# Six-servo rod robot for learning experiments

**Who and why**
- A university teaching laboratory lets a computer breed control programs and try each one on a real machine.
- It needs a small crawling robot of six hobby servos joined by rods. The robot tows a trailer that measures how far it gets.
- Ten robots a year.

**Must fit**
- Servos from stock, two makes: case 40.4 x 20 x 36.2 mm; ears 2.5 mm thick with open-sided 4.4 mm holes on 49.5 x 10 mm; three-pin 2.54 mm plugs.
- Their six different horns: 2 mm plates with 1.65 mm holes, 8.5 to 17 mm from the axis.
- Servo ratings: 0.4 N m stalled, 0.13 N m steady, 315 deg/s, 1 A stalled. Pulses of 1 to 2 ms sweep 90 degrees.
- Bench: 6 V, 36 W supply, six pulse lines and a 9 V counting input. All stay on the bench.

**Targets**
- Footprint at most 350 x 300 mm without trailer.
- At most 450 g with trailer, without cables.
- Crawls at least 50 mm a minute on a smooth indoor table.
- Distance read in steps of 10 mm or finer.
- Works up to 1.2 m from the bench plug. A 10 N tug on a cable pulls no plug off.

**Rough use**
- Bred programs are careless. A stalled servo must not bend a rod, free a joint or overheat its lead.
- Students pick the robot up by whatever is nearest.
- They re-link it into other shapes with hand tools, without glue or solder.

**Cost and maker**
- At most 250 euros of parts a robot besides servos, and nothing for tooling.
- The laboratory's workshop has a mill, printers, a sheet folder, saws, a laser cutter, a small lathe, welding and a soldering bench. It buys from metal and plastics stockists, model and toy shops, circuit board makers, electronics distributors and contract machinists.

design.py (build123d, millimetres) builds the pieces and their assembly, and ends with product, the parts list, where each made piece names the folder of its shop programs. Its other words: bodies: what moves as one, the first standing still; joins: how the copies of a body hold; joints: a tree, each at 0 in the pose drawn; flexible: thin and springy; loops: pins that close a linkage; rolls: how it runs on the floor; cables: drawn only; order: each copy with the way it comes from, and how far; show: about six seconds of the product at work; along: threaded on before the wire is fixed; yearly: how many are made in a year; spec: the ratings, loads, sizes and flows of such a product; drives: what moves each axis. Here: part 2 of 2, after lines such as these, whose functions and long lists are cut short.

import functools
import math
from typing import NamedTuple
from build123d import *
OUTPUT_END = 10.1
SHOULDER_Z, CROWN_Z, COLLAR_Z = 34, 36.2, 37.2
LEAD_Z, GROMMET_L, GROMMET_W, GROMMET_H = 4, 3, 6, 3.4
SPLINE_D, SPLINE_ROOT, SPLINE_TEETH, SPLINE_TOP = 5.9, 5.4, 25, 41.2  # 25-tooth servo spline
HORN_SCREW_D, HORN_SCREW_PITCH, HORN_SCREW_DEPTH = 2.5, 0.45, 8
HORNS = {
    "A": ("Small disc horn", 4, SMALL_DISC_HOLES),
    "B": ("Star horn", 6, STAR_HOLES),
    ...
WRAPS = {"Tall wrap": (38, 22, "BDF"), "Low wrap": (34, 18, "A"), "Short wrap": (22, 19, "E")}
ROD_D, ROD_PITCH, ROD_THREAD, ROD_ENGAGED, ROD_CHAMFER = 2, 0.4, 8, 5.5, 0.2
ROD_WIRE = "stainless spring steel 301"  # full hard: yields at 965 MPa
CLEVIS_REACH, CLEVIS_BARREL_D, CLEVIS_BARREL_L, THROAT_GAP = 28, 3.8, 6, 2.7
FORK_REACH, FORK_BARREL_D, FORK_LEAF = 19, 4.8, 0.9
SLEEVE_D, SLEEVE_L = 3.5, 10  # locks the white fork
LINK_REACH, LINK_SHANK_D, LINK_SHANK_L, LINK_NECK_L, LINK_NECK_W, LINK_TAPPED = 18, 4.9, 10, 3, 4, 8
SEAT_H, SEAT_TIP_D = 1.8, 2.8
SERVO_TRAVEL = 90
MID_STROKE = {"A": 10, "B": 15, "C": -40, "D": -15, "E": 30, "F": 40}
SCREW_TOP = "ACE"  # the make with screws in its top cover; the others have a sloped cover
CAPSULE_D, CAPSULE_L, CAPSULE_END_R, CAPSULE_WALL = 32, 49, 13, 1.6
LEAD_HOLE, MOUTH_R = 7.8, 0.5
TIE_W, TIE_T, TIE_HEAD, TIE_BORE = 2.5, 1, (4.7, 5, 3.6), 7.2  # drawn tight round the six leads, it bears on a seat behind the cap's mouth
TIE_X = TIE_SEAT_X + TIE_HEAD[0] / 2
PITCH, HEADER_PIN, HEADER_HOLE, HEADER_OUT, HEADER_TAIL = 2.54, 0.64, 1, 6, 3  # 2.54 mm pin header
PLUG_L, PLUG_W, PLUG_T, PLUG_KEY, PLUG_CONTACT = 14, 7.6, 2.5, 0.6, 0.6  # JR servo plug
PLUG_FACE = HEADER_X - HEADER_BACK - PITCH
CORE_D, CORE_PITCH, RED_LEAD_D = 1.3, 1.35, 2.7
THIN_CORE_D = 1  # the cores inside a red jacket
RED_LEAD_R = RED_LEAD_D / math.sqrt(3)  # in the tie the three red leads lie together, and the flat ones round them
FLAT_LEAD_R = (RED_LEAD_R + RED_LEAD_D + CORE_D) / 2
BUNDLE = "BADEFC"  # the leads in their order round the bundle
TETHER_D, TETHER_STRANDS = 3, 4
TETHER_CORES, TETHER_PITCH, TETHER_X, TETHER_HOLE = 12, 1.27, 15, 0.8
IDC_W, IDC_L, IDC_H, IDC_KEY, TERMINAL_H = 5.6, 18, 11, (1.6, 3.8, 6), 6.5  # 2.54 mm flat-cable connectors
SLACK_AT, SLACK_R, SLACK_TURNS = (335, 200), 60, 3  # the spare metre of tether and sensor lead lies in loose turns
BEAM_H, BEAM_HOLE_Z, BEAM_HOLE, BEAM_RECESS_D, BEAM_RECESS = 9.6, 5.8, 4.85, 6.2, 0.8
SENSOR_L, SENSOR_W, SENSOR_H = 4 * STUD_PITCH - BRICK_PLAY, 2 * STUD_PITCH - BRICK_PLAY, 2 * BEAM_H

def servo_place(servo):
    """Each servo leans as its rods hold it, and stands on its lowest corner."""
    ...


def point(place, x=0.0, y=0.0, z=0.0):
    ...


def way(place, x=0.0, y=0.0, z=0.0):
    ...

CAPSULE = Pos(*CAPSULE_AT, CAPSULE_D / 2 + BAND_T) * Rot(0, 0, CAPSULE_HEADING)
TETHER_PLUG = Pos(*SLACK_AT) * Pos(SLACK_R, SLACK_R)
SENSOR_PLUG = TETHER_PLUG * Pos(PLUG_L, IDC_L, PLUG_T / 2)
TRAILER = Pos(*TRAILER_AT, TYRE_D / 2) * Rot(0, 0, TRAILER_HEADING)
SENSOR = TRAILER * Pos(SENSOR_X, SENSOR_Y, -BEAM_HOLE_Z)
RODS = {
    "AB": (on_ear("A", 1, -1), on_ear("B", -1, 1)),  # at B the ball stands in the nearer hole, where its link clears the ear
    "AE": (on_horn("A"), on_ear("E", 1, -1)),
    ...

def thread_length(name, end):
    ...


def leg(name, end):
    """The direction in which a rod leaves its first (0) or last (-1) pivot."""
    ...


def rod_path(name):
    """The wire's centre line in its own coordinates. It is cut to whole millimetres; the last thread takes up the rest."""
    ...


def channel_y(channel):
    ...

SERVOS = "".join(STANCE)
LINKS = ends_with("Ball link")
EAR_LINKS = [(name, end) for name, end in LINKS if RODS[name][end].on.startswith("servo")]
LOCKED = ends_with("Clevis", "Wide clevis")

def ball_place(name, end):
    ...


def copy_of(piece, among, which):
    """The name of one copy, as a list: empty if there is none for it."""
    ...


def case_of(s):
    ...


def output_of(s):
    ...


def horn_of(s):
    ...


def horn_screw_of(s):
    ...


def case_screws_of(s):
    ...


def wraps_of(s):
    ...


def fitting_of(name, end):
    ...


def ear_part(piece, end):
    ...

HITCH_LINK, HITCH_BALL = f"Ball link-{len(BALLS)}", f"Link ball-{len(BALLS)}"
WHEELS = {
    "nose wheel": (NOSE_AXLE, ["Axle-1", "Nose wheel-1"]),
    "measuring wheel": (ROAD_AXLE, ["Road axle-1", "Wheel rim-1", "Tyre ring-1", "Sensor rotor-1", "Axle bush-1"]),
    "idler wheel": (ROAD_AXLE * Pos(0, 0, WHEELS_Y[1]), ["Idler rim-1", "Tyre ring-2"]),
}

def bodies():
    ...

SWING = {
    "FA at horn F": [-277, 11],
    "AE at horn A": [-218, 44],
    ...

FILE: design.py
def pivot(name, end, carries_rod):
    """The free joint at a rod's end. In the tree it either carries the rod, or the rod carries what it is pivoted on."""
    _, other, place = RODS[name][end]
    on, moves = (other, f"rod {name}") if carries_rod else (f"rod {name}", other)
    joint = {"name": f"{name} at {other}", "on": on, "moves": moves, "at": place.position, "range": SWING[f"{name} at {other}"]}
    if name == "tow":
        # The trailer's wheels carry it, and the pull swings it in behind; these pivots go through their whole range only with it off the table
        joint |= {"holds_by": "load", "lifted": True}
    if other.startswith("horn"):
        return joint | {"type": "hinge", "axis": way(place, z=1)}
    # The table carries the cases, and the rods push them about. The sockets only drag: servo D rests on its edge, and E settles on its side
    holder = [fitting_of(name, end), *copy_of("Link ball", LINKS, (name, end))] if other in ("servo D", "servo E") else "load"
    return joint | {"type": "ball", "axis": way(ball_place(name, end), z=1), "holds_by": holder}


def drive_axis(s):
    """The range is the controller's, with pulses of 1 to 2 ms; a free servo's own stops lie twice as far apart."""
    travel = [MID_STROKE[s] - SERVO_TRAVEL / 2, MID_STROKE[s] + SERVO_TRAVEL / 2]
    return {"name": s, "type": "hinge", "on": f"servo {s}", "moves": f"horn {s}", "at": point(servo_place(s), z=COLLAR_Z), "axis": way(servo_place(s), z=1), "range": travel}


def joints():
    return [
        drive_axis("F"), pivot("FD", 0, True),
        pivot("FA", 0, True), pivot("FA", -1, False), drive_axis("A"),
        pivot("AB", 0, True),
        pivot("AE", 0, True), pivot("AE", -1, False), drive_axis("E"), pivot("ED", 0, True),
        pivot("FC", 0, True), pivot("FC", -1, False), pivot("CF", 0, False), drive_axis("C"),
        # Servo B is reached through its horn, so here its case is the part that turns
        pivot("CB", 0, True), pivot("CB", -1, False), drive_axis("B") | {"on": "horn B", "moves": "servo B", "axis": way(servo_place("B"), z=-1)},
        pivot("tow", 0, True), pivot("tow", -1, False),
        pivot("CD", 0, True), pivot("CD", -1, False), drive_axis("D"), pivot("DE", 0, True), pivot("DF", 0, True),
        *[{"name": wheel, "type": "hinge", "on": "measuring wheel" if wheel == "idler wheel" else "trailer", "moves": wheel, "at": place.position, "axis": way(place, z=1)}
          for wheel, (place, _) in WHEELS.items()],
    ]


def loop(name):
    _, other, place = RODS[name][-1]
    return {"between": [f"rod {name}", other], "type": "ball", "at": place.position, "axis": way(ball_place(name, -1), z=1)}


# Leads in the order of the header's channels: the body that carries each stretch, and the points that it passes
LEADS = {
    "C": [("servo C", [(138, 10, 16), (133, 1, 18), (120, -3, 21), (100, 5, 33)]),
          ("rod CF", [(87, 19, 43), (77, 37, 52), (64, 44, 58), (49, 47, 61), (32, 54, 60), (18, 57, 54), (9, 56, 45)]),
          ("servo F", [(6, 50, 37), (12, 48, 27), (24, 47, 20)])],
    "B": [("servo B", [(-33, 109, 4), (-38, 117, 14), (-46, 109, 28), (-59, 100, 32), (-63, 85, 30), (-60, 75, 22), (-55, 75, 9), (-45, 74, 3)]),
          ("servo F", [(-32, 65, 3), (-16, 56, 7), (3, 57, 11), (24, 58, 15), (33, 50, 18)])],
    "F": [("servo F", [(0, 13, 7), (5, 26, 10), (13, 35, 18), (23, 39, 28), (34, 38, 26)])],
    "A": [("servo A", [(-149, 20, 19), (-142, 29, 20), (-130, 24, 23), (-120, 12, 26)]),
          ("rod FA", [(-98, -10, 36), (-83, -26, 41), (-69, -31, 40), (-49, -20, 34)]),
          ("servo F", [(-29, -6, 33), (-13, 12, 31), (18, 24, 25), (31, 32, 17)])],
    "D": [("servo D", [(121, -77, 4), (103, -60, 3)]),
          ("servo F", [(78, -46, 4), (60, -29, 7), (48, -11, 10), (43, 5, 10), (46, 19, 8), (40, 27, 5), (37, 13, 10), (34, -1, 11), (29, -7, 6), (27, 1, 3), (33, 14, 4), (30, 22, 12), (34, 28, 21)])],
    "E": [("servo E", [(-68, -54, 18), (-63, -59, 29), (-51, -63, 36)]),
          ("servo F", [(-15, -61, 42), (13, -49, 36), (32, -34, 28), (42, -16, 22), (40, 4, 19), (42, 23, 16)])],
}
TETHER = [(104, 94, 19), (127, 114, 24), (157, 137, 28), (196, 166, 30), (228, 210, 32), (270, 250, 24)]
SENSOR_LEAD = [(284, 72, 26), (284, 120, 34), (262, 164, 38), (230, 174, 40), (200, 160, 40), (166, 141, 40), (142, 176, 30), (130, 240, 12), (138, 310, 3),
               (190, 335, 3), (265, 295, 6)]


def strands(route, first, last, section):
    """A cable along a route, which runs along x of the places first and last. section lists each strand's finish, diameter, y and z."""
    spots = [Vector(spot) for _, spot in route]
    ways = [way(first, x=1), *(((b - a).normalized() + (c - b).normalized()).normalized() for a, b, c in zip(spots, spots[1:], spots[2:])), way(last, x=1)]
    sides = [way(first, y=1)]
    for along in ways[1:]:
        sides.append((sides[-1] - along * sides[-1].dot(along)).normalized())
    twist = sides[-1].get_signed_angle(way(last, y=1), ways[-1])
    sides = [side.rotate(Axis((0, 0, 0), along), twist * min(k / (len(spots) - 2), 1)) for k, (side, along) in enumerate(zip(sides, ways))]
    return [{"d": d, "finish": finish, "through": [[body, spot + side * y + along.cross(side) * z, along] for (body, _), spot, side, along in zip(route, spots, sides, ways)]}
            for finish, d, y, z in section]


def servo_lead(s):
    """From the servo's grommet through the cable tie to its plug: three cores in a red jacket, or flat in black, red and white."""
    y, jacketed = channel_y(list(LEADS).index(s)), s in SCREW_TOP
    grommet = servo_place(s) * Pos(OUTPUT_END + GROMMET_L, 0, LEAD_Z)
    radius = RED_LEAD_R if jacketed else FLAT_LEAD_R
    around = (BUNDLE.index(s) - 1) * 360 / len(BUNDLE)
    mouth, tied = (CAPSULE * Rot(around, 0, 0) * Pos(x, 0, radius) for x in (-CAPSULE_L / 2, TIE_X + TIE_W / 2))
    loose = [(body, spot) for body, spots in LEADS[s] for spot in spots]
    route = [(f"servo {s}", grommet.position), *loose, *[("servo F", spot) for spot in (point(mouth, -LEAD_HOLE / 2, 0, radius / 4), mouth.position, tied.position)]]
    colours = ("black plastic", "#b5231f plastic", "white plastic")
    flat = [(CORE_D, k * CORE_PITCH, 0) for k in (-1, 0, 1)]
    bunched = [(THIN_CORE_D, k * THIN_CORE_D / 2, (0.5 - abs(k)) * THIN_CORE_D) for k in (-1, 0, 1)]
    cores = strands(route, grommet, tied, [(colour, *core) for colour, core in zip(colours, bunched if jacketed else flat)])
    for row, core in enumerate(cores, -1):
        core["through"].append(["servo F", point(CAPSULE, PLUG_FACE - PLUG_L, y, row * PITCH), way(CAPSULE, x=1)])
    return cores + (strands(route, grommet, tied, [("#a8201e plastic", RED_LEAD_D, 0, 0)]) if jacketed else [])


def slack(radius, rise):
    """Loose turns that lie one on the other, from the top one down to the table."""
    quarters = 4 * SLACK_TURNS
    return [point(Pos(*SLACK_AT, PITCH + rise * (quarters - k) / 4) * Rot(0, 0, -90 * k), y=radius) for k in range(quarters + 1)]


def tether():
    """A grey flat cable 1.5 m long, from the board's terminal to the plug for the bench."""
    terminal, plug = CAPSULE * Pos(TETHER_X + (PITCH + IDC_W) / 2, 0), TETHER_PLUG * Pos(0, 0, PITCH)
    route = [("servo F", spot) for spot in (terminal.position, point(CAPSULE, CAPSULE_L / 2 + PITCH), *TETHER, *slack(SLACK_R, 2 * TETHER_D), plug.position)]
    return strands(route, terminal, plug, [("#b4b5ae plastic", TETHER_D, (k - (TETHER_STRANDS - 1) / 2) * TETHER_D, 0) for k in range(TETHER_STRANDS)])


def sensor_lead():
    """A red and black pair 2 m long, from the travel sensor to its own plug for the bench."""
    outlet, plug = SENSOR * Pos(SENSOR_L / 2, 0, BEAM_H), SENSOR_PLUG * Pos(CORE_D - PLUG_L, 0)
    spots = [outlet.position, *SENSOR_LEAD, *slack(SLACK_R + IDC_L, 2 * CORE_D), plug.position]
    route = [("trailer" if k < 3 else "servo F", spot) for k, spot in enumerate(spots)]
    return strands(route, outlet, plug, [("black plastic", CORE_D, -CORE_PITCH / 2, 0), ("#b5231f plastic", CORE_D, CORE_PITCH / 2, 0)])


def put(copies, side, travel):
    return {"put": copies, "from": side, "travel": travel}


def rod_steps(name):
    steps = [{"put": [f"Rod {name}-1"]}]
    for end in (0, -1):
        locks = ["Lock sleeve-1"] if RODS[name][end].fitting == "White fork" else copy_of("Lock nut", LOCKED, (name, end))
        steps += [put([lock], -leg(name, end), 20) for lock in locks]
        steps += [put([fitting_of(name, end), *copy_of("Link ball", LINKS, (name, end))], -leg(name, end), 12)]
    return steps


def bolting_steps(end):
    out = way(ball_place(*end), z=1)
    return [put([ear_part("Link keeper", end)], out, 5), put([ear_part("Pivot screw", end)], out, 18),
            put([ear_part("Ear bush", end)], -out, 8), put([ear_part("Pivot nut", end)], -out, 8)]


def servo_steps(s):
    """With its case in a vice, a servo gets the rods bolted to its ears through their bushes, and then its pad and horn."""
    up = way(servo_place(s), z=1)
    steps = [{"put": [case_of(s), output_of(s), *case_screws_of(s)]}]
    steps += [put([film], way(servo_place(s), x=-1), 50) for film in wraps_of(s)]
    for name, end in EAR_LINKS:
        if RODS[name][end].on == f"servo {s}":
            out = way(ball_place(name, end), z=1)
            steps += [put([ear_part("Ball seat", (name, end))], out, 5)]
            rod = "@servo A" if s == "B" else f"@rod {name}"  # rod AB comes to B with servo A on it
            steps += [{"put": [rod], "path": [out * SEAT_H, leg(name, end) * 40]}, *bolting_steps((name, end))]
    return steps + [put(copy_of("Grip pad", SERVOS, s), -up, 10), put([horn_of(s)], up, 10), put([horn_screw_of(s)], up, 15)]


def trailer_steps():
    across = way(TRAILER, y=1)
    wheels = {"measuring wheel": ("Wheel rim-1", "Tyre ring-1"), "idler wheel": ("Idler rim-1", "Tyre ring-2")}
    return [
        *[{"group": wheel, "steps": [{"put": [rim]}, put([tyre], across, 20)]} for wheel, (rim, tyre) in wheels.items()],
        {"group": "trailer", "steps": [
            {"put": ["Cross plate-3"]}, put(["Beam-1"], (0, 0, 1), 10), put(["Travel sensor-1", "Sensor rotor-1"], (0, 0, 1), 20), put(["Beam-2"], (0, 0, 1), 20),
            put(["Cross plate-1", "Cross plate-2"], (0, 0, 1), 20), put(["Nose wheel-1"], (0, 0, 1), 30), put(["Axle-1"], across, 30), put(["Road axle-1"], across, 70),
            put(["@measuring wheel"], -across, 30), put(["@idler wheel"], across, 30), put(["Axle bush-1"], across, 10), put([HITCH_LINK, HITCH_BALL], -across, 20)]},
    ]


def capsule_steps():
    """The tether slides into the cup's slit with the board, and the leads are laid into the cap's slit, one by one, ahead of their tie."""
    back = way(CAPSULE, x=-1)
    return [
        {"group": "board", "steps": [{"put": ["Board-1"]}, put(["Servo header-1", "Tether terminal-1"], (0, 0, 1), 10), *[put([plug], back, 20) for plug in PLUGS]]},
        {"group": "capsule", "steps": [{"put": ["Capsule cup-1"]}, put(["@board"], back, 30), {"put": ["Cable tie-1"], "in_place": "tied"},
                                       put(["Capsule cap-1"], back, 30), {"put": ["Band-1"], "in_place": "wound"}]},
    ]


def order():
    """The fitted servos are then linked on the table by springing in the clevises, one at a time."""
    steps = [{"group": f"rod {name}", "steps": rod_steps(name)} for name in RODS]
    steps += [{"group": f"servo {s}", "steps": servo_steps(s)} for s in SERVOS] + trailer_steps() + capsule_steps()
    groups = ("servo F", "capsule", "servo B", "servo E", "servo C", "servo D", "rod DF", "rod ED", "rod DE", "rod CB", "trailer", "rod tow")
    return steps + [put([f"@{group}"], (0, 0, 1), 80) for group in groups] + [put(["Tether plug-1", "Sensor plug-1"], (0, 0, 1), 20)]


# One stride: the commands to the six servos in four phases. Each case holds on its pad and slides on its bare end, and the robot gains 2.4 to 3 mm
STRIDES, PHASE_SECONDS, STRIDE_GAIN = 4, 0.4, 3
GAIT = {
    "A": (1, 49, 17, -18),
    "B": (-8, 55, -9, -3),
    "C": (-49, -82, 2, -82),
    "D": (-38, -30, 26, -57),
    "E": (15, 66, 35, 56),
    "F": (40, 79, 57, 50),
}
# The free pivots are not driven: they take such angles with the cases on or just off the table, and every eye 4 degrees or more off its collar
SWAY = {
    "FD at servo F.tilt": (-2.4, 7.9, -5.3, -8.1),
    "FD at servo F.lean": (-4.7, 19.4, 8.2, -10),
    "FA at servo A.tilt": (-11.4, -8.2, -3.3, -11.4),
    "FA at servo A.lean": (4.1, 7, 3.5, 6.8),
    "AE at servo E.tilt": (4.4, 4.5, 7.1, 2.7),
    "AE at servo E.turn": (14.1, -8.3, -7.1, -10.2),
    "FC at servo F.lean": (0.2, 4.1, -0.2, 3.6),
    "FC at servo F.turn": (-1.8, -0.1, -0.9, -1.6),
    "FC at rod CF.tilt": (0.9, 0.9, 0.9, 0.9),
    "FC at rod CF.lean": (-3.5, 0.5, 0.3, -0.6),
    "FC at rod CF.turn": (1.7, -0.7, 15.8, -3.5),
    "CF at servo C.lean": (6.6, -5.1, -1.4, -2.6),
    "CF at servo C.turn": (1.3, 22.1, -32.7, 34.3),
    "CD at servo D.turn": (31.7, 2, -22, 31.7),
    "tow at horn C": (50.7, 62.2, 18.6, 53.5),
    "tow at trailer.tilt": (-5.8, -5.7, -5.1, -6.8),
    "tow at trailer.lean": (-6.6, -3.8, -4, -5.8),
    "tow at trailer.turn": (-7.1, -13, -8.7, -13.8),
}


def crawl():
    phases = [dict(zip(GAIT | SWAY, angles)) for angles in zip(*(GAIT | SWAY).values())]
    return [{"move": phase | {"roll": STRIDE_GAIN * k / len(phases)}, "seconds": PHASE_SECONDS} for k, phase in enumerate(phases * STRIDES, 1)]


PLUGS = [f"Servo plug-{k + 1}" for k in range(len(SERVOS))]
SERVO = "RC servo 40 x 20 x 36, 6 V 1 A, 0.4 N m, four-stage plastic gearing, potentiometer"
RATED_TORQUE, STALL_TORQUE, SERVO_SPEED = 0.13, 0.4, 315
BALL_LINK = "model ball link M2, nylon socket with 5 mm steel ball"
TRAVEL_SENSOR = "toy brick rotation sensor 2 x 4 for a cross axle, 16 counts a turn with direction, two wires, 9 V 5 mA"


def made(names, material, finish):
    return {name: {"folder": name.lower().replace(" ", "_"), "material": material, "finish": finish} for name in names}


def toy(name, finish, grams, material="ABS"):
    return {"bought": f"toy brick system: {name}", "material": material, "finish": finish, "grams": grams}


def tapped(d, pitch, start, end):
    return {"male": False, "d": d, "pitch": pitch, "from": start, "to": end}


def rod_thread(reach, depth=CLEVIS_BARREL_L):
    return [tapped(ROD_D, ROD_PITCH, (reach, 0, 0), (reach - depth, 0, 0))]


def rod_piece(name):
    last = rod_path(name)[-1]
    threads = [((0, 0, 0), (thread_length(name, 0), 0, 0)), (last @ 1, last @ 1 - (last % 1) * thread_length(name, -1))]
    return {"folder": f"rod_{name.lower()}", "material": ROD_WIRE, "finish": "stainless steel", "threads": [tapped(ROD_D, ROD_PITCH, *t) | {"male": True} for t in threads]}


product = {
    "name": "Six-servo rod robot",
    "yearly": 10,
    "pieces": {
        **{f"Rod {name}": rod_piece(name) for name in RODS},
        **made(["Ball seat", "Ear bush", "Link keeper"], "brass C360", "brass"),
        **made(WRAPS, "PET", "white plastic"),
        **made(["Grip pad"], "rubber EPDM", "#cfe6d8 plastic"),
        **made(["Capsule cup", "Capsule cap"], "resin", "#e2bd12 plastic"),
        **made(["Board"], "FR4", "green plastic"),
        **{piece: {"bought": f"{piece.lower()} for a 25-tooth spline, moulded", "material": "acetal (POM)", "finish": "white plastic"} for piece, _, _ in HORNS.values()},
        "Screw-top servo": {"bought": SERVO, "material": "pa6, glass-filled", "finish": "black plastic", "grams": 36.8},
        "Sloped servo": {"bought": SERVO, "material": "pa6, glass-filled", "finish": "black plastic", "grams": 36.8},
        "Servo output": {"bought": SERVO, "material": "pom", "finish": "white plastic", "grams": 1.2, "threads": [tapped(HORN_SCREW_D, HORN_SCREW_PITCH, (0, 0, SPLINE_TOP), (0, 0, SPLINE_TOP - HORN_SCREW_DEPTH))]},
        "Case screw": {"bought": SERVO, "material": "steel", "finish": "zinc steel", "grams": 0.5},
        "Clevis": {"bought": "model clevis M2, spring steel clip with 1.6 mm pin", "material": "spring steel", "finish": "nickel steel", "grams": 1.2, "flexible": True, "threads": rod_thread(CLEVIS_REACH)},
        "Wide clevis": {"bought": "model clevis M2, spring steel clip with 2 mm pin", "material": "spring steel", "finish": "nickel steel", "grams": 1.1, "flexible": True, "threads": rod_thread(CLEVIS_REACH)},
        "White fork": {"bought": "model clevis M2, nylon clip with 2 mm pin", "material": "PA6", "finish": "white plastic", "grams": 0.3, "flexible": True, "threads": rod_thread(FORK_REACH)},
        "Ball link": {"bought": BALL_LINK, "material": "PA6", "finish": "black plastic", "grams": 0.3, "threads": rod_thread(LINK_REACH, LINK_TAPPED)},
        "Link ball": {"bought": BALL_LINK, "material": "steel", "finish": "nickel steel", "grams": 0.4},
        "Lock sleeve": {"bought": "round sleeve nut M2, 3.5 x 10", "material": "brass", "finish": "nickel steel", "grams": 0.6, "threads": [tapped(ROD_D, ROD_PITCH, (0, 0, 0), (0, 0, SLEEVE_L))]},
        "Pivot screw": {"bought": "ISO7045 M2x16"},
        "Pivot nut": {"bought": "ISO10511 M2"},
        "Lock nut": {"bought": "ISO4032 M2"},
        "Black horn screw": {"bought": "ISO7045 M2.5x8", "finish": "blackened steel"},
        "Bright horn screw": {"bought": "ISO7045 M2.5x8"},
        "Band": {"bought": "PVC insulating tape, 15 mm", "material": "PVC", "finish": "#74323a plastic", "grams": 0.4},
        "Cable tie": {"bought": "cable tie 2.5 x 100, nylon, 80 N", "material": "pa66", "finish": "natural white nylon", "grams": 0.3, "flexible": True},
        "Servo header": {"bought": "pin header 3x6, 2.54 mm pitch, angled, 3 A a pin", "material": "pbt, glass-filled", "finish": "black plastic", "grams": 1.5},
        "Servo plug": {"bought": "JR plug, 3-pole, 2.54 mm pitch, keyed, 3 A", "material": "PA6", "finish": "black plastic", "grams": 0.5},
        "Tether terminal": {"bought": "flat cable board terminal 2x6 with cable clamp, 2 A a pin", "material": "pbt, glass-filled", "finish": "grey plastic", "grams": 1},
        "Tether plug": {"bought": "flat cable plug 2x6, 2.54 mm pitch, keyed, 2 A a pin", "material": "pbt, glass-filled", "finish": "grey plastic", "grams": 2},
        "Beam": toy("beam 1 x 12 with holes", "#e2bd12 plastic", 4.2),
        "Cross plate": toy("plate 2 x 3", "black plastic", 0.9),
        "Axle": toy("cross axle 24", "black plastic", 0.4),
        "Road axle": toy("cross axle 80", "black plastic", 1.3),
        "Axle bush": toy("half bush", "grey plastic", 0.1),
        "Nose wheel": toy("knobbed wheel 24", "black plastic", 2),
        "Wheel rim": toy("rim 18 x 14 with cross hole", "grey plastic", 1.5),
        "Idler rim": toy("rim 18 x 14 with round hole", "grey plastic", 1.5),
        "Tyre ring": toy("tyre 30.4", "black rubber", 5.5, "rubber"),
        "Travel sensor": {"bought": TRAVEL_SENSOR, "material": "ABS", "finish": "dark grey plastic", "grams": 10},
        "Sensor rotor": {"bought": TRAVEL_SENSOR, "material": "pom", "finish": "grey plastic", "grams": 0.6},
        "Sensor plug": {"bought": "crimp plug, 2-pole, 2.54 mm pitch, keyed", "material": "PA6", "finish": "black plastic", "grams": 0.3},
    },
    "bodies": bodies(),
    "joins": [
        *[[stuck, case_of(s), "glue"] for s in SERVOS for stuck in wraps_of(s) + copy_of("Grip pad", SERVOS, s)],
        *[[plug, "Servo header-1", "press"] for plug in PLUGS],
        ["Servo header-1", "Board-1", "solder"], ["Tether terminal-1", "Board-1", "solder"],
        ["Band-1", "Capsule cup-1", "glue"], ["Band-1", "Capsule cap-1", "glue"],
        *[[plate, beam, "press"] for plate in ("Cross plate-1", "Cross plate-2") for beam in ("Beam-1", "Beam-2")],
        ["Beam-1", "Cross plate-3", "press"], ["Travel sensor-1", "Cross plate-3", "press"], [HITCH_LINK, "Beam-1", "press"],
        ["Nose wheel-1", "Axle-1", "press"], *[[hub, "Road axle-1", "press"] for hub in ("Wheel rim-1", "Sensor rotor-1", "Axle bush-1")],
        ["Tyre ring-1", "Wheel rim-1", "press"], ["Tyre ring-2", "Idler rim-1", "press"],
    ],
    "joints": joints(),
    "loops": [loop("AB"), loop("ED"), loop("DF")],
    "drives": [{"joint": s, "by": [case_of(s), output_of(s)], "rated": RATED_TORQUE, "peak": STALL_TORQUE, "speed": SERVO_SPEED, "brake": False} for s in SERVOS],
    # Rail: 6 V from the bench supply, whose switch cuts all drives: about 1.5 A walking, 6 A for a moment when all six servos start or stall.
    # Its 3.15 A slow fuse guards the tether (three AWG 26 cores and 2 A contacts each way); on the board a PTC (0.5 A hold, 1 A trip) guards each servo and lead.
    # Drives: each servo holds its own H-bridge and potentiometer. The bench controller's six 50 Hz pulse lines come through tether cores 4 to 9;
    # the board passes ground, supply and pulse to header channels 1 to 6, and the leads take them to servos C, B, F, A, D and E. No brakes or fans.
    # The header has no shroud; supply is the middle pin, so a reversed plug does no harm. Walking takes under 0.1 N m from each servo.
    # Sensor: the trailer's red and black pair goes to the bench controller's powered counting input (9 V, 5 mA); one count is 6 mm of travel.
    "cables": [core for s in LEADS for core in servo_lead(s)] + tether() + sensor_lead(),
    # Only the trailer rolls, and no wheel is driven: the cases drag, and the travel comes from the stride
    "rolls": {"along": way(TRAILER, x=-1), "wheels": [["measuring wheel", "Tyre ring-1"], ["idler wheel", "Tyre ring-2"]]},
    "order": order(),
    "show": crawl(),
    "spec": {"grams": 370, "volts": 6, "watts": 36, "loads": [{"joint": s, "newton_metres": STALL_TORQUE} for s in SERVOS]},
}
